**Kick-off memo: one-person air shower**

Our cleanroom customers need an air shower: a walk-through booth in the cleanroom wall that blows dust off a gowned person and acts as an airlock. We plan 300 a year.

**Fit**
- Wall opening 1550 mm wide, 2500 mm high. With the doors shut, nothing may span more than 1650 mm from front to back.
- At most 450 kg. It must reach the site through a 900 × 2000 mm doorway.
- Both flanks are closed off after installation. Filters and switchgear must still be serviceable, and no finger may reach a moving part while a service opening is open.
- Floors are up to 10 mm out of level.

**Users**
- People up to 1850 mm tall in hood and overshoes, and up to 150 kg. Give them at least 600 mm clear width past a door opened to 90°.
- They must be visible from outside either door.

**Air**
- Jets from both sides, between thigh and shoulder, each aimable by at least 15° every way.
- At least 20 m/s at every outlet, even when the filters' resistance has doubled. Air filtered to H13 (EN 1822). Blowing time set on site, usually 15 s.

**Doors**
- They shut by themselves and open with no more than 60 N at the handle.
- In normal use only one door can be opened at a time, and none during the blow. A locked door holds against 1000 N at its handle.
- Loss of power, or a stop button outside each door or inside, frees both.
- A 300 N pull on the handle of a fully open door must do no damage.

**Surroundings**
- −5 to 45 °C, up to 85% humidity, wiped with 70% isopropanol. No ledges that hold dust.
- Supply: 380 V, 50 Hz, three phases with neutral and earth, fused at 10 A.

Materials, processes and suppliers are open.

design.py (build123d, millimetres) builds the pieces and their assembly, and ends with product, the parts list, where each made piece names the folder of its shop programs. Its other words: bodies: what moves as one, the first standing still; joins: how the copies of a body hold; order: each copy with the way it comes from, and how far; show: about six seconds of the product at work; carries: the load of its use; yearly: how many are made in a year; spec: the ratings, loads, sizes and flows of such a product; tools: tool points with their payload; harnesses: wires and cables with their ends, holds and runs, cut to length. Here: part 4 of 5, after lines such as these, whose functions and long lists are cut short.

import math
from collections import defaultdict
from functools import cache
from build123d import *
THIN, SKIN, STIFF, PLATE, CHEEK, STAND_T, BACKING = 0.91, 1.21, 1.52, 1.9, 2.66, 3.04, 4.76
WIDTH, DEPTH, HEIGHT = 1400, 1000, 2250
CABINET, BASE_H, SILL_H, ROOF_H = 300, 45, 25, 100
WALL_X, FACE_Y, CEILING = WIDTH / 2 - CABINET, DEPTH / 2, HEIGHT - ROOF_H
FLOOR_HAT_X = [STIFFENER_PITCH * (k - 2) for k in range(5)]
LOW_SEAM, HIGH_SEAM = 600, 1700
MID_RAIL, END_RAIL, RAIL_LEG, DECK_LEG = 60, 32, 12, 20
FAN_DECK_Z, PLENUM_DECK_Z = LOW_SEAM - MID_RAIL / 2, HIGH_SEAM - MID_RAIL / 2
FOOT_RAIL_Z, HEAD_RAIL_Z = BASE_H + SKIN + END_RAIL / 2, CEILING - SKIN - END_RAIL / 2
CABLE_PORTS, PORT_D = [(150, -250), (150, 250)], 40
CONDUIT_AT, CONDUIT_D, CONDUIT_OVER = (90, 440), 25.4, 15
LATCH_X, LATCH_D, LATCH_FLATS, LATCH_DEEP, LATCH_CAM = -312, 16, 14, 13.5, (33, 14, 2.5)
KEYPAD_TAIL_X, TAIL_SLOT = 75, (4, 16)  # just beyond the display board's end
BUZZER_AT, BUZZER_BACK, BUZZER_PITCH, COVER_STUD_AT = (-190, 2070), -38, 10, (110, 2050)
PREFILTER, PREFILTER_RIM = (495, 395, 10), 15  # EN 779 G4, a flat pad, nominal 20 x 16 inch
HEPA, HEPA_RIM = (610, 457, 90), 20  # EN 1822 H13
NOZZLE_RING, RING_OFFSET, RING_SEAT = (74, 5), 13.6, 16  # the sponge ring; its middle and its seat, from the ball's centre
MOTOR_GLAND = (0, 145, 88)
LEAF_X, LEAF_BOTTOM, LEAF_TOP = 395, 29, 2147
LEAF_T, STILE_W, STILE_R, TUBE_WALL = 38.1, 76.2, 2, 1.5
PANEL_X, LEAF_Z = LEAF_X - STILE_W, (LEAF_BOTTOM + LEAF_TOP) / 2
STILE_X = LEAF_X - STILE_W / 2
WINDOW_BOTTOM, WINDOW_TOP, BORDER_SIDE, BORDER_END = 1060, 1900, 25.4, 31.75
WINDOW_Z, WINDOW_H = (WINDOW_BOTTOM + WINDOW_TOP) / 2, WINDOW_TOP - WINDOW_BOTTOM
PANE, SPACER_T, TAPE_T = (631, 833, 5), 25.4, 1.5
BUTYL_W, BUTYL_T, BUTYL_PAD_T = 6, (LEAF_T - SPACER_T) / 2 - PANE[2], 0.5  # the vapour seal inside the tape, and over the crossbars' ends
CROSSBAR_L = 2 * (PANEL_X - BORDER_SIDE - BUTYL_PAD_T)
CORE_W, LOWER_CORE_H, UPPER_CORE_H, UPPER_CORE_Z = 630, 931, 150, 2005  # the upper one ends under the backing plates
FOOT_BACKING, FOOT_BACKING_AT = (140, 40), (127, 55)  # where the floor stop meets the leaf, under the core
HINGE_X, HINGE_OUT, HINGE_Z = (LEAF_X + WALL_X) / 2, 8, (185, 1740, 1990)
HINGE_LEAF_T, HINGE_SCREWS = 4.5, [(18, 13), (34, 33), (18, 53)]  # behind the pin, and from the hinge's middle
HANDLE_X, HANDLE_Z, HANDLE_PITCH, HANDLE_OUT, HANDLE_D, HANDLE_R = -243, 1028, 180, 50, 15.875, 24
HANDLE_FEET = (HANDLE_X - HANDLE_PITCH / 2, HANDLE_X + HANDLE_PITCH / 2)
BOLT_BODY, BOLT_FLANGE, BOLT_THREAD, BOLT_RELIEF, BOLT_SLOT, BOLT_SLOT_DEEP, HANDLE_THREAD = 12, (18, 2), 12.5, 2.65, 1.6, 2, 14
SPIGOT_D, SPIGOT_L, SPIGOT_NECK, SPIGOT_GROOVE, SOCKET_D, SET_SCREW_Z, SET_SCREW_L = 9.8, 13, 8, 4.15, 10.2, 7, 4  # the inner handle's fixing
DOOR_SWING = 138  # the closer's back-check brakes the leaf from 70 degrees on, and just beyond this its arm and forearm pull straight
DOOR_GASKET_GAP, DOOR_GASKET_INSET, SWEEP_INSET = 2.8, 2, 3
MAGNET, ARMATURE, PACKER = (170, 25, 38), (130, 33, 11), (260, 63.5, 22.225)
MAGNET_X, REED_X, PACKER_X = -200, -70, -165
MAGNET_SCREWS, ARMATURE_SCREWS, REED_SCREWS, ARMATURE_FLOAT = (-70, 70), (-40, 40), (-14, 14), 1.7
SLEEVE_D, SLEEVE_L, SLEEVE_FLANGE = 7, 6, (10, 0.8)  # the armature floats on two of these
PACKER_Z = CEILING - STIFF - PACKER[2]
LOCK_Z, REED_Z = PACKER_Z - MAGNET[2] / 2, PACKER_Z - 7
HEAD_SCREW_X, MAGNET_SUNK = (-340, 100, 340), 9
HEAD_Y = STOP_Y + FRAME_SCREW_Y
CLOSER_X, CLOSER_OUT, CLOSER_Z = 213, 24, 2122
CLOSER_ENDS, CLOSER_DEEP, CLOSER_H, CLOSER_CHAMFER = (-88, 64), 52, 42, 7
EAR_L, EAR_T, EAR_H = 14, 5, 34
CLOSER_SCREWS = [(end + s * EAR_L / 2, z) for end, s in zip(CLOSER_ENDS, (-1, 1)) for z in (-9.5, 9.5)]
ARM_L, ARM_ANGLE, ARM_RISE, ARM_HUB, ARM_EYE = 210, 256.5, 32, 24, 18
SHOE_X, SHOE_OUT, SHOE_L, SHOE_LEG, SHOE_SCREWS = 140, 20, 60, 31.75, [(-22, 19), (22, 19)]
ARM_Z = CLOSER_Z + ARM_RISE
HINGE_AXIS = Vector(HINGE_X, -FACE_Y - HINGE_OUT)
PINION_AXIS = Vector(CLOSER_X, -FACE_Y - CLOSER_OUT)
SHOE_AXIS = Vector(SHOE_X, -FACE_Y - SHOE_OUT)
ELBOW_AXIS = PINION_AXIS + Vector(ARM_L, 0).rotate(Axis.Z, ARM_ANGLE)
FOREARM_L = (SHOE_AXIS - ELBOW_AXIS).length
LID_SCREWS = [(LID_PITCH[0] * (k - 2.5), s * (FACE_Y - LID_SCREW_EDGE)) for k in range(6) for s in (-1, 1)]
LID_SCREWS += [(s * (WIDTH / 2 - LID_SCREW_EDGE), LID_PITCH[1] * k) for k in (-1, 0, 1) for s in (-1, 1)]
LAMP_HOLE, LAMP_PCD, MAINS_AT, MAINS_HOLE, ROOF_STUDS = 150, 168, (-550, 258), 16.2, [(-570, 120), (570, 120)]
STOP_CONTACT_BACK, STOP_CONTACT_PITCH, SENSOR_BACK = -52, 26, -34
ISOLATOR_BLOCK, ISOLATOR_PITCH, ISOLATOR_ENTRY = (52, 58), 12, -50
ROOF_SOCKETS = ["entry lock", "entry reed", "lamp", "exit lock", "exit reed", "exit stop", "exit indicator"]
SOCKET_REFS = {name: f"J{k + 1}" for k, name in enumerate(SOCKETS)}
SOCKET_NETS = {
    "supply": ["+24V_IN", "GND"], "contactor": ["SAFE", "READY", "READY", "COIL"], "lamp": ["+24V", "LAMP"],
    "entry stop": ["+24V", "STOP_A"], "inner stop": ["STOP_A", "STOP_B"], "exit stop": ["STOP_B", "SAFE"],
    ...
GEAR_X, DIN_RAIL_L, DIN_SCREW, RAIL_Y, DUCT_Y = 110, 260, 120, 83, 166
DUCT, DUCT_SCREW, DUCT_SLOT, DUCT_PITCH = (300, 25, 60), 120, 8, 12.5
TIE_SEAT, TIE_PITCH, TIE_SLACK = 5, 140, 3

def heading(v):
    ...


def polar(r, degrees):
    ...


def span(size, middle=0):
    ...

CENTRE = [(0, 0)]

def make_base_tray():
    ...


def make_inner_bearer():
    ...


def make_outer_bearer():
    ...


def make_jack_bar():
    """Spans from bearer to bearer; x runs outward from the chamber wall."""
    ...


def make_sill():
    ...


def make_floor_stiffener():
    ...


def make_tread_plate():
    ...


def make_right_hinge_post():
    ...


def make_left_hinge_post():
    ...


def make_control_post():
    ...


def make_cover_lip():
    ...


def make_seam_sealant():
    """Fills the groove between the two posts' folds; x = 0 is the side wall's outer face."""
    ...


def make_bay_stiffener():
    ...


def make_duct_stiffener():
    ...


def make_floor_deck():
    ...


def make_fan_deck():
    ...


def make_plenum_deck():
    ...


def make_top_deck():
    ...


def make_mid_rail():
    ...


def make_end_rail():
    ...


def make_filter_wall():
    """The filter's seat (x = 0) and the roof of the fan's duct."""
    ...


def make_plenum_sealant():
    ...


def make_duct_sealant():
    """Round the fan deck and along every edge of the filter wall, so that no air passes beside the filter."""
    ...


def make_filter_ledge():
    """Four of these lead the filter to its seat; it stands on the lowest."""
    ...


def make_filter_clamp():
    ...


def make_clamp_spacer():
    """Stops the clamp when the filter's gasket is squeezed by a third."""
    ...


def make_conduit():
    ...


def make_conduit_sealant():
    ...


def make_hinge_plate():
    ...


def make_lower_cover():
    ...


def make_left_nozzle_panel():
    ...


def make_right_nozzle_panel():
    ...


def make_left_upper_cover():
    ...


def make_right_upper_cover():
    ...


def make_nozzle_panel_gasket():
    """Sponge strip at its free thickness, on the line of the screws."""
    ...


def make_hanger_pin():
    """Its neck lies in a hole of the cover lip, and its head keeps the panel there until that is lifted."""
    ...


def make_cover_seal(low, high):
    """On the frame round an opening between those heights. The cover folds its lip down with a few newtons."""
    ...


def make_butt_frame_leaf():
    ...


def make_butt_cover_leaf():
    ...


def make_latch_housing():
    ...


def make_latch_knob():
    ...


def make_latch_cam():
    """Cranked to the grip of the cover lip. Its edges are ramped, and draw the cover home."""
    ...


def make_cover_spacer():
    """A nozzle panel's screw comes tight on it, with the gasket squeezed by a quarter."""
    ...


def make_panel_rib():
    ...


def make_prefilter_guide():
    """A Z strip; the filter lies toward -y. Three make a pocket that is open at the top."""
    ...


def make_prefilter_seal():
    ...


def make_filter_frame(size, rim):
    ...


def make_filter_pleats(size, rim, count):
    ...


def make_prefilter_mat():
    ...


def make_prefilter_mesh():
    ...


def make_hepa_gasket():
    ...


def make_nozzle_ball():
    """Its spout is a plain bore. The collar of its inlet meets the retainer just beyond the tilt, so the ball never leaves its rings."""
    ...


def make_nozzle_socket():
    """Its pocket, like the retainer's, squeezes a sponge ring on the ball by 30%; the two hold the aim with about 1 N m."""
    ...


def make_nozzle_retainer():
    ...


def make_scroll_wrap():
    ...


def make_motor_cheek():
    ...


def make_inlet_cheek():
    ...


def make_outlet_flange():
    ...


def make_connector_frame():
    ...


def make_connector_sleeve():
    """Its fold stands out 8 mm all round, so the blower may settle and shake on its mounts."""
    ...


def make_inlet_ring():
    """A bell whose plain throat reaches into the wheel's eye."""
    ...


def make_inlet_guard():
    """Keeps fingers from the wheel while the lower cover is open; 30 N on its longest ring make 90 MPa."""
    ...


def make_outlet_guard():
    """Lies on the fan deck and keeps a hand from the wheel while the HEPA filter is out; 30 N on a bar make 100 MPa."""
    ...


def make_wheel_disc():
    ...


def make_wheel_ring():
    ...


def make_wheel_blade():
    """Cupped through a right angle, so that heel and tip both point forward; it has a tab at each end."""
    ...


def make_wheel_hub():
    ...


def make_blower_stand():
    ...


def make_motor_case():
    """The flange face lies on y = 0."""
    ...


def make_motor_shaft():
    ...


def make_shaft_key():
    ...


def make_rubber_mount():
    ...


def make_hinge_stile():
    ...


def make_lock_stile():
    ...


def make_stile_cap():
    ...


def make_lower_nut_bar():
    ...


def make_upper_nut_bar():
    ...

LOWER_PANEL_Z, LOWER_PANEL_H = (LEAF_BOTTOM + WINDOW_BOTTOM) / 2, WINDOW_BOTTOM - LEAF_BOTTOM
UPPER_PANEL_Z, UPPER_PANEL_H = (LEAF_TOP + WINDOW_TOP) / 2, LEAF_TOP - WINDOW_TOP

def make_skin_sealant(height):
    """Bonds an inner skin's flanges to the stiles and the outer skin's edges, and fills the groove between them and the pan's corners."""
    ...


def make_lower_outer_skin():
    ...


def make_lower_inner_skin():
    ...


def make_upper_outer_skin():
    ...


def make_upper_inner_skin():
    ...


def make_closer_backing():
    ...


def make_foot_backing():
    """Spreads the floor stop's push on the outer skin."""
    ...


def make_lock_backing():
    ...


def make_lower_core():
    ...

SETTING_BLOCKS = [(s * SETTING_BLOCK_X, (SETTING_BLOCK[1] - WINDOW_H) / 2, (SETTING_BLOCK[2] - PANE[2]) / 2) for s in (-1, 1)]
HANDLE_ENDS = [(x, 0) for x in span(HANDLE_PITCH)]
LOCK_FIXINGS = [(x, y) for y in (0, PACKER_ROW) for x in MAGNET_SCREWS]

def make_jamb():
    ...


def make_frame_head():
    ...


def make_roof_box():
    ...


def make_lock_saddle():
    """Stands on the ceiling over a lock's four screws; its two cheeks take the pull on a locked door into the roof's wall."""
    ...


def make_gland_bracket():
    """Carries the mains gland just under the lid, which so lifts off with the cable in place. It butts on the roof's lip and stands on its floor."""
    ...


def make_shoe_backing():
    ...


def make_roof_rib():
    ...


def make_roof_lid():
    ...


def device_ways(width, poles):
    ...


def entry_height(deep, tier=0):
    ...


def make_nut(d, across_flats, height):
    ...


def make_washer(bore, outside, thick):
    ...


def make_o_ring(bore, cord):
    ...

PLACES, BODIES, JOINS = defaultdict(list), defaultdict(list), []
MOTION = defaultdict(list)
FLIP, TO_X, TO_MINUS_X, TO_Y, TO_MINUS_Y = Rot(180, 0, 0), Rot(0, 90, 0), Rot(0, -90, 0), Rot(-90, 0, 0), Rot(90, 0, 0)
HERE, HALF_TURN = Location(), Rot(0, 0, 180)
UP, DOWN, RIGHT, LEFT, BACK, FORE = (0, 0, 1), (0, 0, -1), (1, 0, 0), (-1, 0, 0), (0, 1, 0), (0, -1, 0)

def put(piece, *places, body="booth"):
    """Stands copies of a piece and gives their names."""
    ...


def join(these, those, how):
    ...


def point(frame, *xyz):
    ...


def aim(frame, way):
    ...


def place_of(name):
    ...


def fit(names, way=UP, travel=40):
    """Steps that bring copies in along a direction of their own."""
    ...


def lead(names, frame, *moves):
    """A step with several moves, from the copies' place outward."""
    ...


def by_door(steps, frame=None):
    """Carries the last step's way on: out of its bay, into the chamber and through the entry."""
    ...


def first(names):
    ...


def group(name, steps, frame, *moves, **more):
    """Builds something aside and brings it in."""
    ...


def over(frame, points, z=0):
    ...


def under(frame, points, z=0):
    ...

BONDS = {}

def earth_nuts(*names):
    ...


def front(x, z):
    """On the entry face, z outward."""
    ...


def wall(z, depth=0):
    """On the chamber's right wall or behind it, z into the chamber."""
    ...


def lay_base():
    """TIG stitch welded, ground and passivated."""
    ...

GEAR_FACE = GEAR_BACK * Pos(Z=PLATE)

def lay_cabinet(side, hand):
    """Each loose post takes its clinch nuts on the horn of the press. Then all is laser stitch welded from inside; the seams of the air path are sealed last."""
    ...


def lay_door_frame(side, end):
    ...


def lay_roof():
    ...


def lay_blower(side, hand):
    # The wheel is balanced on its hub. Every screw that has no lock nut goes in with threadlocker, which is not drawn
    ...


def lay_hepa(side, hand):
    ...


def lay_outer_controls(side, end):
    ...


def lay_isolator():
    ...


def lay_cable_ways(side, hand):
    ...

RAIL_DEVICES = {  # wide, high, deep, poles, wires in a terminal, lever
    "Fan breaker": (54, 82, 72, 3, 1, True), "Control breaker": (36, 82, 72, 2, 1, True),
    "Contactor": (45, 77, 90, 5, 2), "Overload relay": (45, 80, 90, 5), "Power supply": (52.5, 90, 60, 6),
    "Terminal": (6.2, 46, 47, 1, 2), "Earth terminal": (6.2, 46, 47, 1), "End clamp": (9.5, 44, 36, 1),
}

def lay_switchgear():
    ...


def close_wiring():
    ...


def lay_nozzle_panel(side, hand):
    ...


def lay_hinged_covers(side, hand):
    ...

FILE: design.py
def lay_closer(at, end):
    door, arm = f"{end} door", f"{end} closer arm"
    body, pinion = put("Closer body", at, body=door), put("Closer pinion", at, body=arm)
    MOTION["joints"].append({"name": arm, "type": "hinge", "on": door, "moves": arm, "at": point(at, 0, 0, 0), "axis": UP})
    steps = lead(body + pinion + put("Pinion cap", *under(at, CENTRE, -CLOSER_H / 2), body=door), at, (0, -60, 0))
    return steps + fit(put("Button screw M5x12", *[at * Pos(x, CLOSER_OUT - EAR_T, z) * TO_MINUS_Y for x, z in CLOSER_SCREWS], body=door), UP, 60)


def lay_leaf(side, end):
    """Laser welded and ground flush; cores, inner skins, spacers and panes are bonded."""
    door = f"{end} door"

    def on(piece, x, z, depth=LEAF_T / 2, turn=HERE):
        return put(piece, side * front(x, z) * Pos(Z=-depth) * turn, body=door)

    hinge_stile, lock_stile = on("Hinge stile", STILE_X, LEAF_Z), on("Lock stile", -STILE_X, LEAF_Z)
    steps = first(hinge_stile)
    for piece, way in (("Lower nut bar", FORE), ("Upper nut bar", BACK)):
        steps += fit(join(on(piece, LEAF_X - TUBE_WALL, LEAF_Z, 0), hinge_stile, "weld"), way, 450)
    lower_outer, upper_outer = on("Lower outer skin", 0, LOWER_PANEL_Z), on("Upper outer skin", 0, UPPER_PANEL_Z)
    lower_inner, upper_inner = on("Lower inner skin", 0, LOWER_PANEL_Z, LEAF_T), on("Upper inner skin", 0, UPPER_PANEL_Z, LEAF_T)
    join(lower_outer + upper_outer, hinge_stile + lock_stile, "weld")
    closer_backing = join(on("Closer backing", CLOSER_X, CLOSER_Z, SKIN), upper_outer, "weld")
    foot_backing = join(on("Foot backing", *FOOT_BACKING_AT, SKIN), lower_outer, "weld")
    steps += group(f"{end} outer skin", first(upper_outer) + fit(closer_backing, DOWN), side, (-40, 0, 0)) + fit(lower_outer, LEFT)
    steps += fit(foot_backing, DOWN) + fit(lock_stile, LEFT)
    for stile, x in ((hinge_stile, STILE_X), (lock_stile, -STILE_X)):
        steps += fit(join(on("Stile cap", x, LEAF_TOP, turn=TO_Y) + on("Stile cap", x, LEAF_BOTTOM, turn=TO_MINUS_Y), stile, "weld"))
    cores = join(on("Lower core", 0, LOWER_PANEL_Z), lower_outer + lower_inner, "glue")
    cores += join(on("Upper core", 0, UPPER_CORE_Z), upper_outer + upper_inner, "glue")
    lock_backing = join(on("Lock backing", 0, UPPER_PANEL_Z, LEAF_T - SKIN), upper_inner, "weld")
    steps += fit(cores, DOWN, 60) + fit(lower_inner, DOWN) + group(f"{end} inner skin", first(upper_inner) + fit(lock_backing), side, (0, 40, 0))
    beads = []
    for piece, z, skins in (("Lower skin sealant", LOWER_PANEL_Z, lower_inner + lower_outer), ("Upper skin sealant", UPPER_PANEL_Z, upper_inner + upper_outer)):
        beads += join(on(piece, 0, z, LEAF_T), skins + hinge_stile + lock_stile, "glue")
    steps.append({"put": beads, "in_place": "poured"})

    uprights = [join(on("Window upright", s * (PANEL_X - BORDER_SIDE / 2), WINDOW_Z), stile, "glue")[0] for s, stile in ((1, hinge_stile), (-1, lock_stile))]
    spacers = list(uprights)
    steps += fit(uprights, UP, 60)
    for s, skin in ((1, upper_outer), (-1, lower_outer)):  # the panes go on within an hour of unpacking the desiccant
        z, inward = WINDOW_Z + s * (WINDOW_H - BORDER_END) / 2, Rot(0, 0, -90 * s)
        bar = join(on("Window crossbar", 0, z, turn=inward), skin, "glue")
        pack = on("Desiccant", 0, z, turn=inward)
        ends = [join(on("Butyl pad", x, z, turn=inward), bar + [upright], "glue")[0] for x, upright in zip(span(CROSSBAR_L + BUTYL_PAD_T), uprights[::-1])]
        filled = first(bar) + fit(pack, BACK, CROSSBAR_L) + lead(ends[:1], side, (-20, 0, 0)) + lead(ends[1:], side, (20, 0, 0))
        steps += group(bar[0].lower(), filled, side, (0, -60, 0))
        spacers += bar
    for s in (1, -1):
        tape, butyl = (join(on(piece, 0, WINDOW_Z, LEAF_T / 2 - s * (SPACER_T + BUTYL_T) / 2), spacers, "glue") for piece in ("Glazing tape", "Butyl seal"))
        pane = join(on("Pane", 0, WINDOW_Z, LEAF_T / 2 - s * (LEAF_T - PANE[2]) / 2, Rot(0, 90 - 90 * s, 0)), tape + butyl, "glue")
        pads = join(put("Setting block", *[place_of(pane[0]) * Pos(*p) for p in SETTING_BLOCKS], body=door), lower_outer, "glue")
        bead = join(put("Glazing sealant", place_of(pane[0]), body=door), pane + hinge_stile + lock_stile, "glue")
        steps += fit(tape, (0, 0, s)) + fit(butyl, (0, 0, s)) + fit(pads) + fit(pane) + [{"put": bead, "in_place": "poured"}]

    bolts = under(side * front(0, HANDLE_Z), [(x, 0) for x in HANDLE_FEET], -LEAF_T)
    steps += fit(put("Handle bolt", *bolts, body=door), UP, 70) + fit(on("Handle", HANDLE_X, HANDLE_Z, 0))
    inner = on("Inner handle", HANDLE_X, HANDLE_Z, LEAF_T + BOLT_FLANGE[1], Rot(0, 180, 0))
    grubs = [place_of(inner[0]) * Pos(x, -SPIGOT_NECK / 2 - SET_SCREW_L, SET_SCREW_Z) * TO_MINUS_Y for x, _ in HANDLE_ENDS]
    steps += fit(inner) + fit(put("Set screw M4x4", *grubs, body=door), UP, 20)
    return steps + fit(join(put("Door sweep", side * Pos(0, LEAF_T - SWEEP_INSET - FACE_Y, LEAF_BOTTOM), body=door), lower_outer, "glue"), DOWN)

def lay_hinges(pins, turn, insert, body):
    """The three halves on the cabinet with their pins, or those on the leaf with their bushes."""
    steps = []
    for pin in pins:
        half = put("Hinge half", pin * turn, body=body)
        pressed = fit(join(put(insert, pin, body=body), half, "press"), UP if turn is HERE else DOWN, 70)
        steps += group(half[0].lower(), first(half) + pressed, pin * turn, (-40, 0, 0))
    seats = [pin * turn * Pos(WALL_X - HINGE_X - HINGE_LEAF_T, y, -drop) * TO_MINUS_X for pin in pins for y, drop in HINGE_SCREWS]
    return steps + fit(put("Countersunk screw M5x12", *seats, body=body))


def lay_lock(side, end):
    soffit = side * Pos(0, HEAD_Y, PACKER_Z)
    lock = soffit * Pos(X=MAGNET_X)
    steps = fit(put("Lock packer", soffit * Pos(X=PACKER_X)), DOWN) + fit(put("Cap screw M5x35", *under(lock, LOCK_FIXINGS[2:])), UP, 60)
    steps += fit(put("Lock magnet", lock), DOWN) + fit(put("Cap screw M5x60", *under(lock, LOCK_FIXINGS[:2], MAGNET_SUNK - MAGNET[2])), UP, 80)
    return steps + fit(put("Reed switch", *under(soffit, [(REED_X, 0)]))) + fit(put("Pan screw M3x16", *under(soffit, [(REED_X + x, 0) for x in REED_SCREWS], -9)))


def lay_door(side, end):
    """With its closer's arm undone, the open leaf lifts off its pins."""
    door, arm, forearm = f"{end} door", f"{end} closer arm", f"{end} forearm"
    pins, closer = [side * Pos(HINGE_AXIS) * Pos(Z=z) for z in HINGE_Z], side * Pos(PINION_AXIS) * Pos(Z=CLOSER_Z)
    axis = {"at": point(pins[1], 0, 0, 0), "axis": UP}
    MOTION["joints"].append({"name": door, "type": "hinge", "on": "booth", "moves": door, **axis, "range": [0, DOOR_SWING]})

    number = 1 if end == "entry" else 2
    frame = [f"Jamb-{2 * number - 1}", f"Jamb-{2 * number}", f"Frame head-{number}"]
    steps = fit(join(put("Door gasket", side * front(0, LEAF_Z) * Pos(Z=-LEAF_T - DOOR_GASKET_GAP)), frame, "glue"), UP, 80)
    steps += lay_hinges(pins, HERE, "Hinge pin", "booth")

    inside = side * front(0, 0) * Pos(Z=-LEAF_T)
    bolts = [(MAGNET_X + x, LOCK_Z) for x in ARMATURE_SCREWS]
    armature = put("Armature", *under(inside, [(MAGNET_X, LOCK_Z)], -ARMATURE_FLOAT), body=door)
    leaf = lay_leaf(side, end) + lay_hinges(pins, Rot(0, 180, 0), "Hinge bush", door) + lay_closer(closer, end)
    leaf += fit(put("Rubber washer", *under(inside, bolts, 1 - ARMATURE_FLOAT / 2), body=door)) + fit(armature)
    leaf += fit(put("Armature sleeve", *over(inside, bolts, -SLEEVE_L), body=door), DOWN)
    leaf += fit(put("Cap screw M5x16", *under(inside, bolts, -SLEEVE_L - SLEEVE_FLANGE[1]), body=door))
    leaf += fit(put("Reed magnet", *under(inside, [(REED_X, REED_Z)]), body=door))
    leaf += fit(put("Pan screw M3x16", *under(inside, [(REED_X + x, REED_Z) for x in REED_SCREWS], -9), body=door))
    steps += group(f"{end} leaf", leaf, side, (0, 0, 35), (0, -150, 0), turn={**axis, "angle": 90})

    # The screws of the hinges, handles, lock and closer go in with threadlocker, which is not drawn
    hub = closer * Pos(Z=ARM_RISE) * Rot(0, 0, ARM_ANGLE)
    elbow = side * Pos(ELBOW_AXIS) * Pos(Z=ARM_Z + BACKING) * Rot(0, 0, heading(SHOE_AXIS - ELBOW_AXIS))
    steps += fit(put("Closer arm", hub, body=arm) + put("Closer forearm", elbow, body=forearm) + put("Closer shoe", side * Pos(SHOE_X, -FACE_Y, ARM_Z)))
    steps += fit(put("Button screw M5x12", *over(side * front(SHOE_X, ARM_Z), SHOE_SCREWS, BACKING)), UP, 20)
    steps += fit(put("Arm washer", hub * Pos(Z=BACKING), body=arm)) + fit(put("Pan screw M4x10", hub * Pos(Z=BACKING + 1), body=arm))
    MOTION["joints"].append({"name": forearm, "type": "hinge", "on": arm, "moves": forearm, "at": point(elbow, 0, 0, -BACKING / 2), "axis": UP})
    MOTION["loops"].append({"between": [forearm, "booth"], "at": point(elbow, FOREARM_L, 0, -BACKING / 2), "axis": UP})
    MOTION["stops"].append({"joint": door, "at": 0, "between": armature + [f"Lock magnet-{number}"]})
    return steps


def lay_lid():
    at = Pos(Z=HEIGHT - SKIN)
    return lead(put("Roof lid", at), at, (0, 0, 30), (200, 0, 0)) + fit(put("Button screw M5x8", *over(at, LID_SCREWS, SKIN)))


def tie_row(name, count, middle, turn):
    return {f"{name} {k + 1}": (*(m + v for m, v in zip(middle, polar(TIE_PITCH * (k - (count - 1) / 2), turn))), turn) for k in range(count)}


ROOF_FLOOR, POWER_Y = CEILING + SKIN, 245
RIGHT_WALL, LEFT_WALL = (side * wall(0, CABINET - SKIN) for side in (HERE, HALF_TURN))
TIES = [  # the copy, its face, then x and y on that face and the cable's heading there
    ("Gear plate-1", GEAR_FACE, {"over board": (-200, 115, 90), "to entry": (-262, -155, 180), "mains earth": (285, 0, 0), "to beam": (-195, -135, 270), "to cover": (-150, -150, 270)}),
    ("Plenum deck-2", Pos(Z=PLENUM_DECK_Z), tie_row("deck", 3, (-500, 70), 90)),
    ("Left hinge post-1", Pos(Y=FACE_Y - SKIN) * TO_MINUS_Y, {"to isolator": (MAINS_AT[0], 2000, 270)}),
    ("Left hinge post-1", LEFT_WALL, {"riser foot": (350, 1840, 90), "riser head": (350, 1840 + TIE_PITCH, 90)}),
    ("Control post-2", LEFT_WALL, {"entry post": (-360, 1835, 90), "to left fan": (-230, 1715, 180), "left fan bay": (-300, 420, 0)}),
    ("Control post-1", RIGHT_WALL, {"rear port": (-230, 1900, 270), "right fan bay": (-300, 420, 0)}),
    ("Top deck-1", Pos(Z=CEILING - SKIN) * FLIP, {"to right stud": (500, -20, 90)} | tie_row("to exit", 4, (620, -100), 270)),
    ("Roof box-1", Pos(Z=ROOF_FLOOR), tie_row("front", 6, (-70, -290), 0) | tie_row("across", 3, (450, 0), 90) | tie_row("rear", 2, (210, 300), 180) | tie_row("power", 4, (0, POWER_Y), 0)
     | {"corner": (400, -255, 35), "to lamp": (365, -35, 150), "by lamp": (270, 70, 135), "exit port": (495, -335, 10),
        "left port": (-440, POWER_Y, 0), "right port": (440, POWER_Y, 0)}),
]
COVER_TIES = {"by hinge": (290, 1930, 90)} | tie_row("cover", 3, (70, 2005), 180) | {"by display": (-160, 1910, 250)}  # on the back of the switchgear's cover
HOLDS = {}


def lay_tie_mounts():
    steps = []
    for copy, face, mounts in TIES:
        for name, (x, y, turn) in mounts.items():
            HOLDS[name], = join(put("Tie mount", face * Pos(x, y) * Rot(0, 0, turn)), [copy], "glue")
        stuck = [HOLDS[name] for name in mounts]
        steps += fit(stuck, UP, 120) if copy == "Roof box-1" else [step for mount in stuck for step in by_door(lead([mount], face, (0, 0, 160), (0, 40, 0)))]
    return steps


def each_cabinet(lay):
    return lay(HERE, "right") + lay(HALF_TURN, "left")


def each_end(lay):
    return lay(HERE, "entry") + lay(HALF_TURN, "exit")


ORDER = [
    *lay_base(), *each_cabinet(lay_cabinet),
    *fit(join(put("Tread plate", Pos(Z=SILL_H) * FLIP), ["Base tray-1", *(f"Floor stiffener-{k + 1}" for k in range(len(FLOOR_HAT_X)))], "rests"), DOWN, 100),
    *lay_roof(), *each_end(lay_door_frame), *each_cabinet(lay_cable_ways), *each_cabinet(lay_blower), *each_end(lay_outer_controls), *lay_isolator(), *each_end(lay_lock),
    *lay_switchgear(), *lay_tie_mounts(), *earth_nuts("right", "left", "roof left", "roof right"), *close_wiring(), *lay_lid(),
    *each_cabinet(lay_hepa), *each_cabinet(lay_nozzle_panel), *each_cabinet(lay_hinged_covers), *each_end(lay_door),
]


# ================================================================ wiring

HARNESSES, SENSOR_CABLE, MOTOR_CABLE, MAINS_CABLE = [], 4.6, 7, 8.8
SENSOR_PINS = (1, 3, 4)  # +24 V, 0 V and the output on an M8 plug, IEC 60947-5-2
FAN_AMPS, SUPPLY_AMPS, BOARD_AMPS, COIL_AMPS = 1.4, 0.4, 1.4, 0.1
LINE_AMPS = {"L1": 2 * FAN_AMPS, "L2": 2 * FAN_AMPS, "L3": 2 * FAN_AMPS + SUPPLY_AMPS, "N": SUPPLY_AMPS}
CORES = {"L1": "brown", "L2": "black", "L3": "grey", "N": "blue", "PE": "green-yellow"}  # IEC 60445
PHASES, BOND_WIRE = list(CORES)[:3], "2.5 mm2 green-yellow"
MOTOR_PHASES = ["L1", "L3", "L2"]  # on U1, V1, W1: crossed, since the wheels turn anticlockwise as seen from the shaft's end (IEC 60034-8)
WIRED_AFTER, BENCH_WIRED_AFTER = HOLDS["right port"], "Control board-1"
PORT_X, PORT_Y, PARTING_X = WALL_X + CABLE_PORTS[1][0], CABLE_PORTS[1][1], 325
DUCT_ENDS = span(DUCT[0], GEAR_X)
UPPER, LOWER = 1, -1


def harness(name, ends, runs, ties=None, after=WIRED_AFTER, holds=None, **conductors):
    """ties: the bundle's diameter at each tie mount."""
    mounts = {tie: {"tie": HOLDS[tie], "at": point(place_of(HOLDS[tie]), 0, 0, TIE_SEAT + d / 2), "along": aim(place_of(HOLDS[tie]), RIGHT)} for tie, d in (ties or {}).items()}
    mounts |= {tie: mounts[tie] | {"after": "@left upper cover"} for tie in mounts if tie in COVER_TIES}
    HARNESSES.append({"name": name, "after": after, "ends": ends, "holds": mounts | (holds or {}), "runs": runs, **conductors})


def end_on(copy, by, at, out, row=RIGHT, **more):
    frame = place_of(copy)
    return {"on": copy, "by": by, "at": point(frame, *at), "out": aim(frame, out), "row": aim(frame, row), **more}


def along_row(name, last):
    """A run from the first tie of a row to that one."""
    return [word for k in range(last) for word in (TIE_PITCH + TIE_SLACK, f"{name} {k + 1}")][1:]


def row_bundles(name, *diameters):
    return {f"{name} {k}": d for k, d in enumerate(diameters, 1)}


def gland_hold(copy):
    return {"by": copy, "at": point(place_of(copy), 0, 0, 8), "along": aim(place_of(copy), UP)}


def on_plate(x, y, z):
    return point(GEAR_FACE, x, y, z)


def in_duct(x, y, z, **more):
    return {"at": on_plate(x, y, z), "along": aim(GEAR_FACE, RIGHT), **more}


def down_conduit(side, off_centre=0):
    x, y = WALL_X + CONDUIT_AT[0] + off_centre, CONDUIT_AT[1]
    return [point(side, x, y, z) for z in (PLENUM_DECK_Z + 90, PLENUM_DECK_Z + 20, PLENUM_DECK_Z - 40, FAN_DECK_Z + 40, FAN_DECK_Z - 20, FAN_DECK_Z - 90)]


class Clamp:
    """A terminal on the upper or lower edge of a device on a rail, and the slot of the duct that faces it."""

    def __init__(self, copy, edge, way=0, tier=0):
        width, height, deep, poles = RAIL_DEVICES[copy.rpartition("-")[0]][:4]
        mouth = (device_ways(width, poles)[way], edge * height / 2, entry_height(deep, tier))
        self.end = end_on(copy, "ferrule", mouth, (0, edge, 0))
        self.x, y, self.z = point(GEAR_FACE.inverse() * place_of(copy), *mouth)
        self.duct_y, self.edge = DUCT_Y * round(y / DUCT_Y), edge
        self.slot = GEAR_X + DUCT_PITCH * round((self.x - GEAR_X) / DUCT_PITCH)

    def way(self, lane=0):
        """Through the slot to a lane of the duct."""
        return [on_plate(self.slot, self.duct_y - self.edge * (DUCT[1] / 2 + 9), self.z), on_plate(self.slot, self.duct_y + lane, self.z)]

    def run(self, name, *onward, lane=0):
        """Bent by hand and cut to suit."""
        return {"via": [name, 0, *self.way(lane), *onward], "dressed": True}


def link(name, net, wire, amps, start, end, lane=0):
    """A single wire between two devices, fitted on the bench."""
    outside, inside = end.way(lane)
    way = [outside] if start.slot == end.slot else [inside, outside]
    harness(name, {"a": start.end, "b": end.end}, [start.run("a", *way, "b", lane=lane)], after=BENCH_WIRED_AFTER, wires=[[net, "a.1", "b.1", wire, amps]])


def socket(name):
    """All but the display's take screw plugs, which go on after the cables are drawn in."""
    return {"board": "Control board-1", "ref": SOCKET_REFS[name]} | ({} if name == "display" else {"keyed": "coding pins", "fitted_in_place": True})


def wire_gear_plate():
    for k, phase in enumerate(PHASES):
        wire, lane = f"1.5 mm2 {CORES[phase]}", 4 * (k - 1)
        link(f"Fan feed {phase}", phase, wire, 2 * FAN_AMPS, Clamp(f"Terminal-{k + 1}", UPPER), Clamp("Fan breaker-1", LOWER, k), lane)
        link(f"Contactor feed {phase}", f"{phase}_FUSED", wire, 2 * FAN_AMPS, Clamp("Fan breaker-1", UPPER, k), Clamp("Contactor-1", UPPER, k), lane)
        for tier, hand in enumerate(("Left", "Right")):
            link(f"{hand} relay feed {phase}", f"{phase}_RUN", wire, FAN_AMPS, Clamp("Contactor-1", LOWER, k, tier), Clamp(f"Overload relay-{tier + 1}", UPPER, k), lane)
    for k, line in enumerate(("L3", "N")):
        wire = f"1.5 mm2 {CORES[line]}"
        link(f"Control feed {line}", line, wire, SUPPLY_AMPS, Clamp(f"Terminal-{k + 3}", UPPER, tier=1 - k), Clamp("Control breaker-1", LOWER, k))
        link(f"Supply feed {line}", f"{line}_CONTROL", wire, SUPPLY_AMPS, Clamp("Control breaker-1", UPPER, k), Clamp("Power supply-1", UPPER, 4 + k), 4 * k)
    link("Overload link", "LEFT_READY", "0.75 mm2 blue", COIL_AMPS, Clamp("Overload relay-1", UPPER, 4), Clamp("Overload relay-2", UPPER, 3))

    poles = {"plus": Clamp("Power supply-1", LOWER, 0), "minus": Clamp("Power supply-1", LOWER, 1)}
    runs = [clamp.run(name, "pair", lane=5) for name, clamp in poles.items()]
    runs.append({"via": ["pair", 205, on_plate(DUCT_ENDS[0], 2, 14), "board"], "cover": "twisted", "in": "Wiring duct-2"})
    harness("Board supply", {"board": socket("supply")} | {name: clamp.end for name, clamp in poles.items()}, runs, after=BENCH_WIRED_AFTER, holds={"pair": in_duct(100, 5, 10)},
            wires=[["+24V_IN", "plus.1", "board.1", "0.75 mm2 blue", BOARD_AMPS], ["GND", "minus.1", "board.2", "0.75 mm2 white", BOARD_AMPS]])

    poles = {"left 95": Clamp("Overload relay-1", UPPER, 3), "right 96": Clamp("Overload relay-2", UPPER, 4), "A1": Clamp("Contactor-1", LOWER, 3), "A2": Clamp("Contactor-1", LOWER, 4, 1)}
    runs = [clamp.run(name, "fork") for name, clamp in poles.items()]
    runs.append({"via": ["fork", 115, on_plate(DUCT_ENDS[0] - 8, -4, 26), "board"], "cover": "ties"})
    harness("Contactor coil", {"board": socket("contactor")} | {name: clamp.end for name, clamp in poles.items()}, runs, after=BENCH_WIRED_AFTER, holds={"fork": in_duct(-10, -3, 30)},
            wires=[[net, f"board.{k}", f"{name}.1", "0.75 mm2 blue", COIL_AMPS] for k, (net, name) in enumerate(zip(SOCKET_NETS["contactor"], poles), 1)])


def wire_mains():
    def isolator(edge):
        return end_on("Isolator block-1", "ferrule", (0, edge * ISOLATOR_BLOCK[1] / 2, ISOLATOR_ENTRY), (0, edge, 0), pitch=ISOLATOR_PITCH)

    poles = {line: Clamp(f"Terminal-{k}", LOWER, tier=k % 2) for k, line in enumerate(LINE_AMPS, 1)}
    runs = [clamp.run(line, "fork", lane=-4) for line, clamp in poles.items()]
    runs.append({"via": ["fork", 345, on_plate(DUCT_ENDS[1] + 10, -DUCT_Y - 4, 18), on_plate(400, -DUCT_Y - 45, 80), "isolator"], "cover": "spiral"})
    harness("Isolator load", {"isolator": isolator(LOWER)} | {line: clamp.end for line, clamp in poles.items()}, runs, holds={"fork": in_duct(175, -DUCT_Y - 4, 18)},
            wires=[[line, f"isolator.{k}", f"{line}.1", f"1.5 mm2 {CORES[line]}", amps] for k, (line, amps) in enumerate(LINE_AMPS.items(), 1)])

    earth, (x, y) = Clamp("Earth terminal-5", UPPER), MAINS_AT
    nets = {f"{line}_IN": (CORES[line], amps) for line, amps in LINE_AMPS.items()}
    ends = {"site": {"by": "open", "at": [x, y, HEIGHT + 60], "out": DOWN}, "isolator": isolator(UPPER), "earth": earth.end,
            "jacket": {"by": "strip", "at": point(place_of(HOLDS["to isolator"]), 35, 0, TIE_SEAT + MAINS_CABLE / 2), "along": DOWN}}
    runs = [["site", 52, "gland", 430, [x, y, CEILING - 20], "to isolator", 35, "jacket", 145, "isolator"],
            ["jacket", 270, "mains earth"], earth.run("earth", on_plate(DUCT_ENDS[1] - 15, 0, 8), "mains earth") | {"in": "Wiring duct-2"}]
    harness("Mains", ends, runs, {"to isolator": MAINS_CABLE, "mains earth": 3}, holds={"gland": gland_hold("Mains gland-1")},
            cables=[{"kind": "5x1.5 cable", "d": MAINS_CABLE, "from": "site", "to": "jacket",
                     "cores": [[net, str(k), str(k), *core] for k, (net, core) in enumerate((nets | {"PE": [CORES["PE"]]}).items(), 1)]}],
            wires=[[net, f"jacket.{k}", f"isolator.{k}", f"1.5 mm2 {colour}", amps] for k, (net, (colour, amps)) in enumerate(nets.items(), 1)] + [["PE", "jacket.5", "earth.1", "1.5 mm2 green-yellow"]])


def fan_cable(relay, start, end):
    far_end = MOTOR_PHASES if end == "motor" else PHASES
    cores = [[f"{phase}_FAN{relay}", str(k), str(far_end.index(phase) + 1), CORES[phase], FAN_AMPS] for k, phase in enumerate(PHASES, 1)] + [["PE", "4", "4", CORES["PE"]]]
    return {"kind": "4x1.0 cable", "d": MOTOR_CABLE, "from": start, "to": end, "cores": cores}


def fan_feed(relay, terminal, jacket_x):
    """A fan's cable is stripped in the lower duct for its overload relay and earth terminal."""
    poles = {phase: Clamp(f"Overload relay-{relay}", LOWER, k) for k, phase in enumerate(PHASES)} | {"PE": Clamp(f"Earth terminal-{terminal}", LOWER)}  # the earth core is the longest
    ends = {line: clamp.end for line, clamp in poles.items()} | {"jacket": in_duct(jacket_x, -DUCT_Y, 42, by="strip")}
    runs = [clamp.run(line, "jacket") for line, clamp in poles.items()]
    wires = [[net, f"{line}.1", f"jacket.{pin}", f"1.0 mm2 {colour}", *amps] for line, (net, pin, _, colour, *amps) in zip(poles, fan_cable(relay, "jacket", "motor")["cores"])]
    return ends, runs, wires


def motor_lead(number):
    return end_on(f"Motor case-{number}", "lead", MOTOR_GLAND, BACK)  # it ends in the terminal box


def earth_ring(name, out):
    return end_on(BONDS[name], "ring M5", (0, 0, 1), out, UP)


def wire_fans():
    """The right fan's cable has a plug pair at each parting, so that base, cabinets and roof travel apart."""
    def parting(x, out, mate):
        return {"by": "M12 power 4", "at": [x, POWER_Y, ROOF_FLOOR + 10], "row": BACK, "out": out, "mates": mate}  # S-coded, 630 V; the sockets are on the live side

    ends, runs, wires = fan_feed(relay=1, terminal=2, jacket_x=-25)
    runs.append(["jacket", 235, "to left fan", 1920, *down_conduit(HALF_TURN, 3), "left fan bay", 260, "motor"])
    harness("Left fan", ends | {"motor": motor_lead(2)}, runs, dict.fromkeys(("to left fan", "left fan bay"), MOTOR_CABLE), wires=wires, cables=[fan_cable(1, "jacket", "motor")])

    ends, runs, wires = fan_feed(relay=2, terminal=1, jacket_x=130)
    for k, name in enumerate(("left", "roof left"), 4):
        clamp = Clamp(f"Earth terminal-{k}", LOWER)
        ends |= {f"{name} bond": clamp.end, f"{name} stud": earth_ring(name, BACK)}
        runs.append(clamp.run(f"{name} bond", "bonds"))
        wires.append(["PE", f"{name} bond.1", f"{name} stud.1", BOND_WIRE])
    runs += [{"via": ["jacket", 80, "bonds"], "in": "Wiring duct-3"},
             {"via": ["bonds", 220, on_plate(DUCT_ENDS[1] + 20, -DUCT_Y, 38), "riser foot", TIE_PITCH + TIE_SLACK, "riser head"], "cover": "ties"},
             ["riser head", 395, [4 - PORT_X, PORT_Y - 8, CEILING], "left port", 70, "plug"], ["riser head", 395, "left stud"],
             ["riser head", 410, [-PORT_X - 11, PORT_Y, CEILING], [-PORT_X - 14, PORT_Y - 30, CEILING + 35], "roof left stud"]]
    harness("Right fan feed and earth bonds", ends | {"plug": parting(-PARTING_X, LEFT, "Right fan link.left")}, runs, {"riser foot": 10.5, "riser head": 10.5, "left port": MOTOR_CABLE},
            holds={"bonds": in_duct(210, -DUCT_Y, 40)}, wires=wires, cables=[fan_cable(2, "jacket", "plug")])
    harness("Right fan link", {"left": parting(-PARTING_X, RIGHT, "Right fan feed and earth bonds.plug"), "right": parting(PARTING_X, LEFT, "Right fan.plug")},
            [["left", 70, *along_row("power", 4), 70, "right"]], row_bundles("power", *[MOTOR_CABLE] * 4), cables=[fan_cable(2, "left", "right")])
    harness("Right fan", {"plug": parting(PARTING_X, RIGHT, "Right fan link.right") | {"fitted_in_place": True}, "motor": motor_lead(1)},
            [["plug", 70, "right port", 435, [PORT_X - 3, PORT_Y + 3, CEILING], "rear port", 1960, *down_conduit(HERE), "right fan bay", 260, "motor"]],
            dict.fromkeys(("right port", "rear port", "right fan bay"), MOTOR_CABLE), cables=[fan_cable(2, "plug", "motor")])
    harness("Right cabinet earth", {"roof": earth_ring("roof right", BACK), "cabinet": earth_ring("right", FORE)},
            [["roof", 400, [PORT_X + 10, PORT_Y - 35, CEILING + 30], [PORT_X + 5, PORT_Y - 8, CEILING], "to right stud", 135, "cabinet"]],
            {"to right stud": 3.7}, wires=[["PE", "roof.1", "cabinet.1", BOND_WIRE]])


def field_cable(name, unit, size, amps, nets=None, pins=None, **more):
    """From a socket of the control board to its unit, pin for pin; nets and pins are the unit's, where it has its own."""
    colours = ("brown", "blue", "black", "white", "grey", "pink")
    names = [a if a == b else f"{a}>{b}" for a, b in zip(SOCKET_NETS[name], nets or SOCKET_NETS[name])]
    cores = [[net, str(k), str(pins[k - 1] if pins else k), colour, amps] for k, (net, colour) in enumerate(zip(names, colours), 1)]
    return {"kind": f"{len(names)}x{size} cable", "from": name, "to": unit, "cores": cores, **more}


def stop_contact(number):
    return end_on(f"Stop contact-{number}", "ferrule", (0, 0, STOP_CONTACT_BACK), DOWN, BACK, pitch=STOP_CONTACT_PITCH)


def wire_controls():
    lights = ["+24V", "RED", "GREEN"]
    harness("Entry controls", {"entry indicator": socket("entry indicator"), "entry stop": socket("entry stop"), "lights": {"board": "Indicator board-1", "ref": "J1"}, "contact": stop_contact(1)},
            [["entry indicator", 90, "to entry", 145, "entry post", 305, "lights"], ["entry stop", 105, "to entry", 225, "contact"]], {"to entry": 8, "entry post": 4.3},
            cables=[field_cable("entry indicator", "lights", 0.25, 0.04, lights), field_cable("entry stop", "contact", 0.5, 0.6)])

    ends = {name: socket(name) for name in ROOF_SOCKETS}
    beyond = {"lights": {"board": "Indicator board-2", "ref": "J1"}, "contact": stop_contact(2)}
    for name, unit, plug, y in (("exit indicator", "lights", "JST SM 3", -320), ("exit stop", "contact", "Mini-Fit 2", -340)):  # where the roof parts from the right cabinet
        pair = {"by": plug, "at": [WALL_X, y, ROOF_FLOOR + 10], "row": BACK}
        ends[unit], beyond[name] = pair | {"out": LEFT, "mates": f"Exit controls.{name}"}, pair | {"out": RIGHT, "mates": f"Roof.{unit}"}
    cables = [field_cable("exit indicator", "lights", 0.25, 0.04), field_cable("exit stop", "contact", 0.5, 0.6), field_cable("lamp", "ceiling", 0.34, 0.5)]
    harness("Exit controls", beyond, [["exit indicator", 90, "exit port"], ["exit stop", 90, "exit port"], ["to exit 4", 275, "lights"], ["to exit 4", 430, "contact"],
                                      {"via": ["exit port", 310, [PORT_X, -PORT_Y, CEILING], *along_row("to exit", 4)], "cover": "ties"}],
            {"exit port": 8} | row_bundles("to exit", 8, 8, 8, 8), cables=[field_cable("exit indicator", "lights", 0.25, 0.04, lights), cables[1]])
    pair = {"by": "JST SM 2", "at": [130, 120, ROOF_FLOOR + 10], "row": BACK}  # within reach through the lamp's hole
    ends["ceiling"] = pair | {"out": RIGHT, "mates": "Lamp lead.lamp"}
    harness("Lamp lead", {"lamp": pair | {"out": LEFT, "mates": "Roof.ceiling"}, "ceiling": end_on("Lamp housing-1", "lead", (1 - LAMP_HOLE / 2, 0, 12), LEFT, BACK)},
            [["lamp", 330, [-60, 120, ROOF_FLOOR + 10], [-125, 50, ROOF_FLOOR + 10], "ceiling"]], cables=cables[-1:])
    for k, (side, door) in enumerate(((HERE, "entry"), (HALF_TURN, "exit")), 1):
        for name, unit, copy, out, size, amps in ((f"{door} lock", f"{door} magnet", f"Lock magnet-{k}", UP, 0.34, 0.25), (f"{door} reed", f"{door} switch", f"Reed switch-{k}", DOWN, 0.25, 0.01)):
            root = end_on(copy, "lead", (0, 0, 0), out)
            bush = Pos(*root["at"][:2], ROOF_FLOOR) * side
            pair = {"by": "JST SM 2", "at": point(bush, 0, 65, 25), "row": RIGHT}
            ends[unit] = pair | {"out": aim(side, BACK), "mates": f"{unit.capitalize()} lead.{name}"}
            cables.append(field_cable(name, unit, size, amps))
            harness(f"{unit.capitalize()} lead", {name: pair | {"out": aim(side, FORE), "mates": f"Roof.{unit}", "fitted_in_place": True}, unit: root},
                    [[name, 105, point(bush, 0, 15, 38), point(bush, 0, 0, 12), unit]], cables=cables[-1:])
    runs = [[name, length, "over board"] for name, length in zip(ROOF_SOCKETS, (100, 85, 80, 80, 85, 100, 115))]
    runs += [{"via": ["over board", 315, [-PORT_X, -PORT_Y, CEILING], *along_row("front", 6), 130, "corner", 132, *along_row("across", 3), 300, [430, 245, CEILING + 50], "rear 1"], "cover": "ties"},
             ["front 2", 120, "entry magnet"], ["front 3", 115, "entry switch"], ["across 1", 147, "to lamp", 148, "by lamp", 148, "ceiling"],
             ["rear 1", 115, "exit magnet"], [*along_row("rear", 2), 110, "exit switch"], ["front 6", 120, "lights"], ["front 6", 130, "contact"]]
    ties = {"over board": 15, "corner": 10, "to lamp": 5, "by lamp": 5} | row_bundles("front", 15, 15, 14, 13, 13, 13) | row_bundles("across", 10, 8, 8)
    harness("Roof", ends, runs, ties | row_bundles("rear", 8, 4.2), cables=cables)


def wire_covers():
    """The sensor's cable has a loop, and is unplugged as its panel is unhooked. One loom rises along the hinges of the switchgear's cover."""
    gland, sensor = place_of("Sensor gland-1"), place_of("Beam sensor-1")
    plug = end_on("Beam sensor-1", "M8 3", (0, 0, SENSOR_BACK), DOWN, BACK, exit=aim(sensor, RIGHT))
    harness("Beam sensor", {"beam": socket("beam"), "sensor": plug},
            [["beam", 57, "to beam", 2015, *down_conduit(HALF_TURN, -4), point(gland, 10, 100, -110), "gland", 350, point(sensor, 60, -58, -45), point(sensor, 150, -30, -45), "sensor"]],
            {"to beam": SENSOR_CABLE}, holds={"gland": gland_hold("Sensor gland-1")}, cables=[field_cable("beam", "sensor", "0.25 screened", 0.02, pins=SENSOR_PINS, d=SENSOR_CABLE)])
    earth = Clamp("Earth terminal-3", LOWER)
    ends = {name: socket(name) for name in ("display", "inner stop", "buzzer")} | {"earth": earth.end, "stud": earth_ring("cover", RIGHT), "contact": stop_contact(3)}
    ends |= {"digits": {"board": "Display board-1", "ref": "J1"}, "terminals": end_on("Buzzer-1", "ferrule", (0, 0, BUZZER_BACK), DOWN, pitch=BUZZER_PITCH)}
    runs = [["display", 85, "to cover"], ["inner stop", 74, "to cover"], ["buzzer", 225, "to cover"],
            earth.run("earth", on_plate(earth.slot, -DUCT_Y - 35, earth.z), on_plate(earth.slot, -DUCT_Y - 75, 70), "deck 3"),
            {"via": ["to cover", 230, *along_row("deck", 3), 400, "by hinge", 125, *along_row("cover", 3)], "cover": "spiral"},
            ["cover 1", 110, "stud"], ["cover 1", 185, "contact"], ["cover 3", 185, "terminals"], ["cover 3", 145, "by display", 170, "digits"]]
    harness("Cover loom", ends, runs, {"to cover": 11, "by hinge": 12, "by display": 4.5} | row_bundles("deck", 11, 11, 12) | row_bundles("cover", 12, 9, 9),
            cables=[field_cable("display", "digits", 0.14, 0.15), field_cable("inner stop", "contact", 0.5, 0.6), field_cable("buzzer", "terminals", 0.25, 0.02)],
            wires=[["PE", "earth.1", "stud.1", f"{BOND_WIRE} flex"]])
    harness("Keypad tail", {"keypad": end_on("Keypad-1", "lead", (KEYPAD_TAIL_X, 0, 0), DOWN, BACK), "board": {"board": "Display board-1", "ref": "J2"}},
            [["keypad", 45, "board"]], after="Keypad-1", cables=[{"kind": "FFC 4-way 1.0 pitch", "from": "keypad", "to": "board", "amps": 0.001}])


wire_gear_plate()
wire_mains()
wire_fans()
wire_controls()
wire_covers()

if __name__ == "__main__":
    assembly = Compound(children=[
        *[at * make_base_tray() for at in PLACES["Base tray"]],  # Base tray
        *[at * make_inner_bearer() for at in PLACES["Inner bearer"]],  # Inner bearer
        *[at * make_outer_bearer() for at in PLACES["Outer bearer"]],  # Outer bearer
        *[at * make_jack_bar() for at in PLACES["Jack bar"]],  # Jack bar
        *[at * make_sill() for at in PLACES["Sill"]],  # Sill
        *[at * make_floor_stiffener() for at in PLACES["Floor stiffener"]],  # Floor stiffener
        *[at * make_tread_plate() for at in PLACES["Tread plate"]],  # Tread plate
        *[at * make_right_hinge_post() for at in PLACES["Right hinge post"]],  # Right hinge post
        *[at * make_left_hinge_post() for at in PLACES["Left hinge post"]],  # Left hinge post
        *[at * make_control_post() for at in PLACES["Control post"]],  # Control post
        *[at * make_cover_lip() for at in PLACES["Cover lip"]],  # Cover lip
        *[at * make_seam_sealant() for at in PLACES["Seam sealant"]],  # Seam sealant
        *[at * make_bay_stiffener() for at in PLACES["Bay stiffener"]],  # Bay stiffener
        *[at * make_duct_stiffener() for at in PLACES["Duct stiffener"]],  # Duct stiffener
        *[at * make_floor_deck() for at in PLACES["Floor deck"]],  # Floor deck
        *[at * make_fan_deck() for at in PLACES["Fan deck"]],  # Fan deck
        *[at * make_plenum_deck() for at in PLACES["Plenum deck"]],  # Plenum deck
        *[at * make_top_deck() for at in PLACES["Top deck"]],  # Top deck
        *[at * make_mid_rail() for at in PLACES["Mid rail"]],  # Mid rail
        *[at * make_end_rail() for at in PLACES["End rail"]],  # End rail
        *[at * make_filter_wall() for at in PLACES["Filter wall"]],  # Filter wall
        *[at * make_duct_sealant() for at in PLACES["Duct sealant"]],  # Duct sealant
        *[at * make_plenum_sealant() for at in PLACES["Plenum sealant"]],  # Plenum sealant
        *[at * make_filter_ledge() for at in PLACES["Filter ledge"]],  # Filter ledge
        *[at * make_filter_clamp() for at in PLACES["Filter clamp"]],  # Filter clamp
        *[at * make_clamp_spacer() for at in PLACES["Clamp spacer"]],  # Clamp spacer
        *[at * make_conduit() for at in PLACES["Conduit"]],  # Conduit
        *[at * make_conduit_sealant() for at in PLACES["Conduit sealant"]],  # Conduit sealant
        *[at * make_hinge_plate() for at in PLACES["Hinge plate"]],  # Hinge plate
        *[at * make_roof_box() for at in PLACES["Roof box"]],  # Roof box
        *[at * make_roof_rib() for at in PLACES["Roof rib"]],  # Roof rib
        *[at * make_lock_saddle() for at in PLACES["Lock saddle"]],  # Lock saddle
        *[at * make_gland_bracket() for at in PLACES["Gland bracket"]],  # Gland bracket
        *[at * make_shoe_backing() for at in PLACES["Shoe backing"]],  # Shoe backing
        *[at * make_roof_lid() for at in PLACES["Roof lid"]],  # Roof lid
        *[at * make_lower_cover() for at in PLACES["Lower cover"]],  # Lower cover
        *[at * make_left_nozzle_panel() for at in PLACES["Left nozzle panel"]],  # Left nozzle panel
        *[at * make_right_nozzle_panel() for at in PLACES["Right nozzle panel"]],  # Right nozzle panel
        *[at * make_left_upper_cover() for at in PLACES["Left upper cover"]],  # Left upper cover
        *[at * make_right_upper_cover() for at in PLACES["Right upper cover"]],  # Right upper cover
        *[at * make_panel_rib() for at in PLACES["Panel rib"]],  # Panel rib
        *[at * make_cover_spacer() for at in PLACES["Cover spacer"]],  # Cover spacer
        *[at * make_hanger_pin() for at in PLACES["Hanger pin"]],  # Hanger pin
        *[at * make_prefilter_guide() for at in PLACES["Prefilter guide"]],  # Prefilter guide
        *[at * make_prefilter_seal() for at in PLACES["Prefilter seal"]],  # Prefilter seal
        *[at * make_butt_frame_leaf() for at in PLACES["Butt frame leaf"]],  # Butt frame leaf
        *[at * make_butt_cover_leaf() for at in PLACES["Butt cover leaf"]],  # Butt cover leaf
        *[at * make_latch_housing() for at in PLACES["Latch housing"]],  # Latch housing
        *[at * make_latch_knob() for at in PLACES["Latch knob"]],  # Latch knob
        *[at * make_latch_cam() for at in PLACES["Latch cam"]],  # Latch cam
        *[at * make_nut(LATCH_D, 19, 4) for at in PLACES["Latch nut"]],  # Latch nut
        *[at * make_cover_seal(FOOT_RAIL_Z + END_RAIL / 2, LOW_SEAM - MID_RAIL / 2) for at in PLACES["Lower cover seal"]],  # Lower cover seal
        *[at * make_cover_seal(HIGH_SEAM + MID_RAIL / 2, HEAD_RAIL_Z - END_RAIL / 2) for at in PLACES["Upper cover seal"]],  # Upper cover seal
        *[at * make_nozzle_panel_gasket() for at in PLACES["Nozzle panel gasket"]],  # Nozzle panel gasket
        *[at * make_filter_frame(HEPA, HEPA_RIM) for at in PLACES["HEPA filter frame"]],  # HEPA filter frame
        *[at * make_filter_pleats(HEPA, HEPA_RIM, 40) for at in PLACES["HEPA filter pack"]],  # HEPA filter pack
        *[at * make_hepa_gasket() for at in PLACES["HEPA filter gasket"]],  # HEPA filter gasket
        *[at * make_filter_frame(PREFILTER, PREFILTER_RIM) for at in PLACES["Prefilter frame"]],  # Prefilter frame
        *[at * make_prefilter_mat() for at in PLACES["Prefilter mat"]],  # Prefilter mat
        *[at * make_prefilter_mesh() for at in PLACES["Prefilter mesh"]],  # Prefilter mesh
        *[at * make_nozzle_ball() for at in PLACES["Nozzle ball"]],  # Nozzle ball
        *[at * make_nozzle_socket() for at in PLACES["Nozzle socket"]],  # Nozzle socket
        *[at * make_nozzle_retainer() for at in PLACES["Nozzle retainer"]],  # Nozzle retainer
        *[at * make_o_ring(*NOZZLE_RING) for at in PLACES["Nozzle O-ring"]],  # Nozzle O-ring
        *[at * make_scroll_wrap() for at in PLACES["Scroll wrap"]],  # Scroll wrap
        *[at * make_motor_cheek() for at in PLACES["Motor cheek"]],  # Motor cheek
        *[at * make_inlet_cheek() for at in PLACES["Inlet cheek"]],  # Inlet cheek
        *[at * make_outlet_flange() for at in PLACES["Outlet flange"]],  # Outlet flange
        *[at * make_inlet_ring() for at in PLACES["Inlet ring"]],  # Inlet ring
        *[at * make_inlet_guard() for at in PLACES["Inlet guard"]],  # Inlet guard
        *[at * make_outlet_guard() for at in PLACES["Outlet guard"]],  # Outlet guard
        *[at * make_wheel_disc() for at in PLACES["Wheel disc"]],  # Wheel disc
        *[at * make_wheel_ring() for at in PLACES["Wheel ring"]],  # Wheel ring

        *[at * make_wheel_blade() for at in PLACES["Wheel blade"]],  # Wheel blade
        *[at * make_blower_stand() for at in PLACES["Blower stand"]],  # Blower stand
        *[at * make_wheel_hub() for at in PLACES["Wheel hub"]],  # Wheel hub
        *[at * make_connector_frame() for at in PLACES["Connector frame"]],  # Connector frame
        *[at * make_connector_sleeve() for at in PLACES["Connector sleeve"]],  # Connector sleeve
        *[at * make_motor_case() for at in PLACES["Motor case"]],  # Motor case
        *[at * make_motor_shaft() for at in PLACES["Motor shaft"]],  # Motor shaft
        *[at * make_shaft_key() for at in PLACES["Shaft key"]],  # Shaft key
        *[at * make_washer(5.3, 20, 1.5) for at in PLACES["Hub washer"]],  # Hub washer
        *[at * make_rubber_mount() for at in PLACES["Rubber mount"]],  # Rubber mount
        *[at * make_jamb() for at in PLACES["Jamb"]],  # Jamb
        *[at * make_frame_head() for at in PLACES["Frame head"]],  # Frame head
        *[at * make_hinge_stile() for at in PLACES["Hinge stile"]],  # Hinge stile
        *[at * make_lock_stile() for at in PLACES["Lock stile"]],  # Lock stile
        *[at * make_stile_cap() for at in PLACES["Stile cap"]],  # Stile cap
        *[at * make_lower_nut_bar() for at in PLACES["Lower nut bar"]],  # Lower nut bar
        *[at * make_upper_nut_bar() for at in PLACES["Upper nut bar"]],  # Upper nut bar
        *[at * make_lower_outer_skin() for at in PLACES["Lower outer skin"]],  # Lower outer skin
        *[at * make_lower_inner_skin() for at in PLACES["Lower inner skin"]],  # Lower inner skin
        *[at * make_upper_outer_skin() for at in PLACES["Upper outer skin"]],  # Upper outer skin
        *[at * make_upper_inner_skin() for at in PLACES["Upper inner skin"]],  # Upper inner skin
        *[at * make_skin_sealant(LOWER_PANEL_H) for at in PLACES["Lower skin sealant"]],  # Lower skin sealant
        *[at * make_skin_sealant(UPPER_PANEL_H) for at in PLACES["Upper skin sealant"]],  # Upper skin sealant
        *[at * make_closer_backing() for at in PLACES["Closer backing"]],  # Closer backing
        *[at * make_foot_backing() for at in PLACES["Foot backing"]],  # Foot backing
        *[at * make_lock_backing() for at in PLACES["Lock backing"]],  # Lock backing
        *[at * make_lower_core() for at in PLACES["Lower core"]],  # Lower core
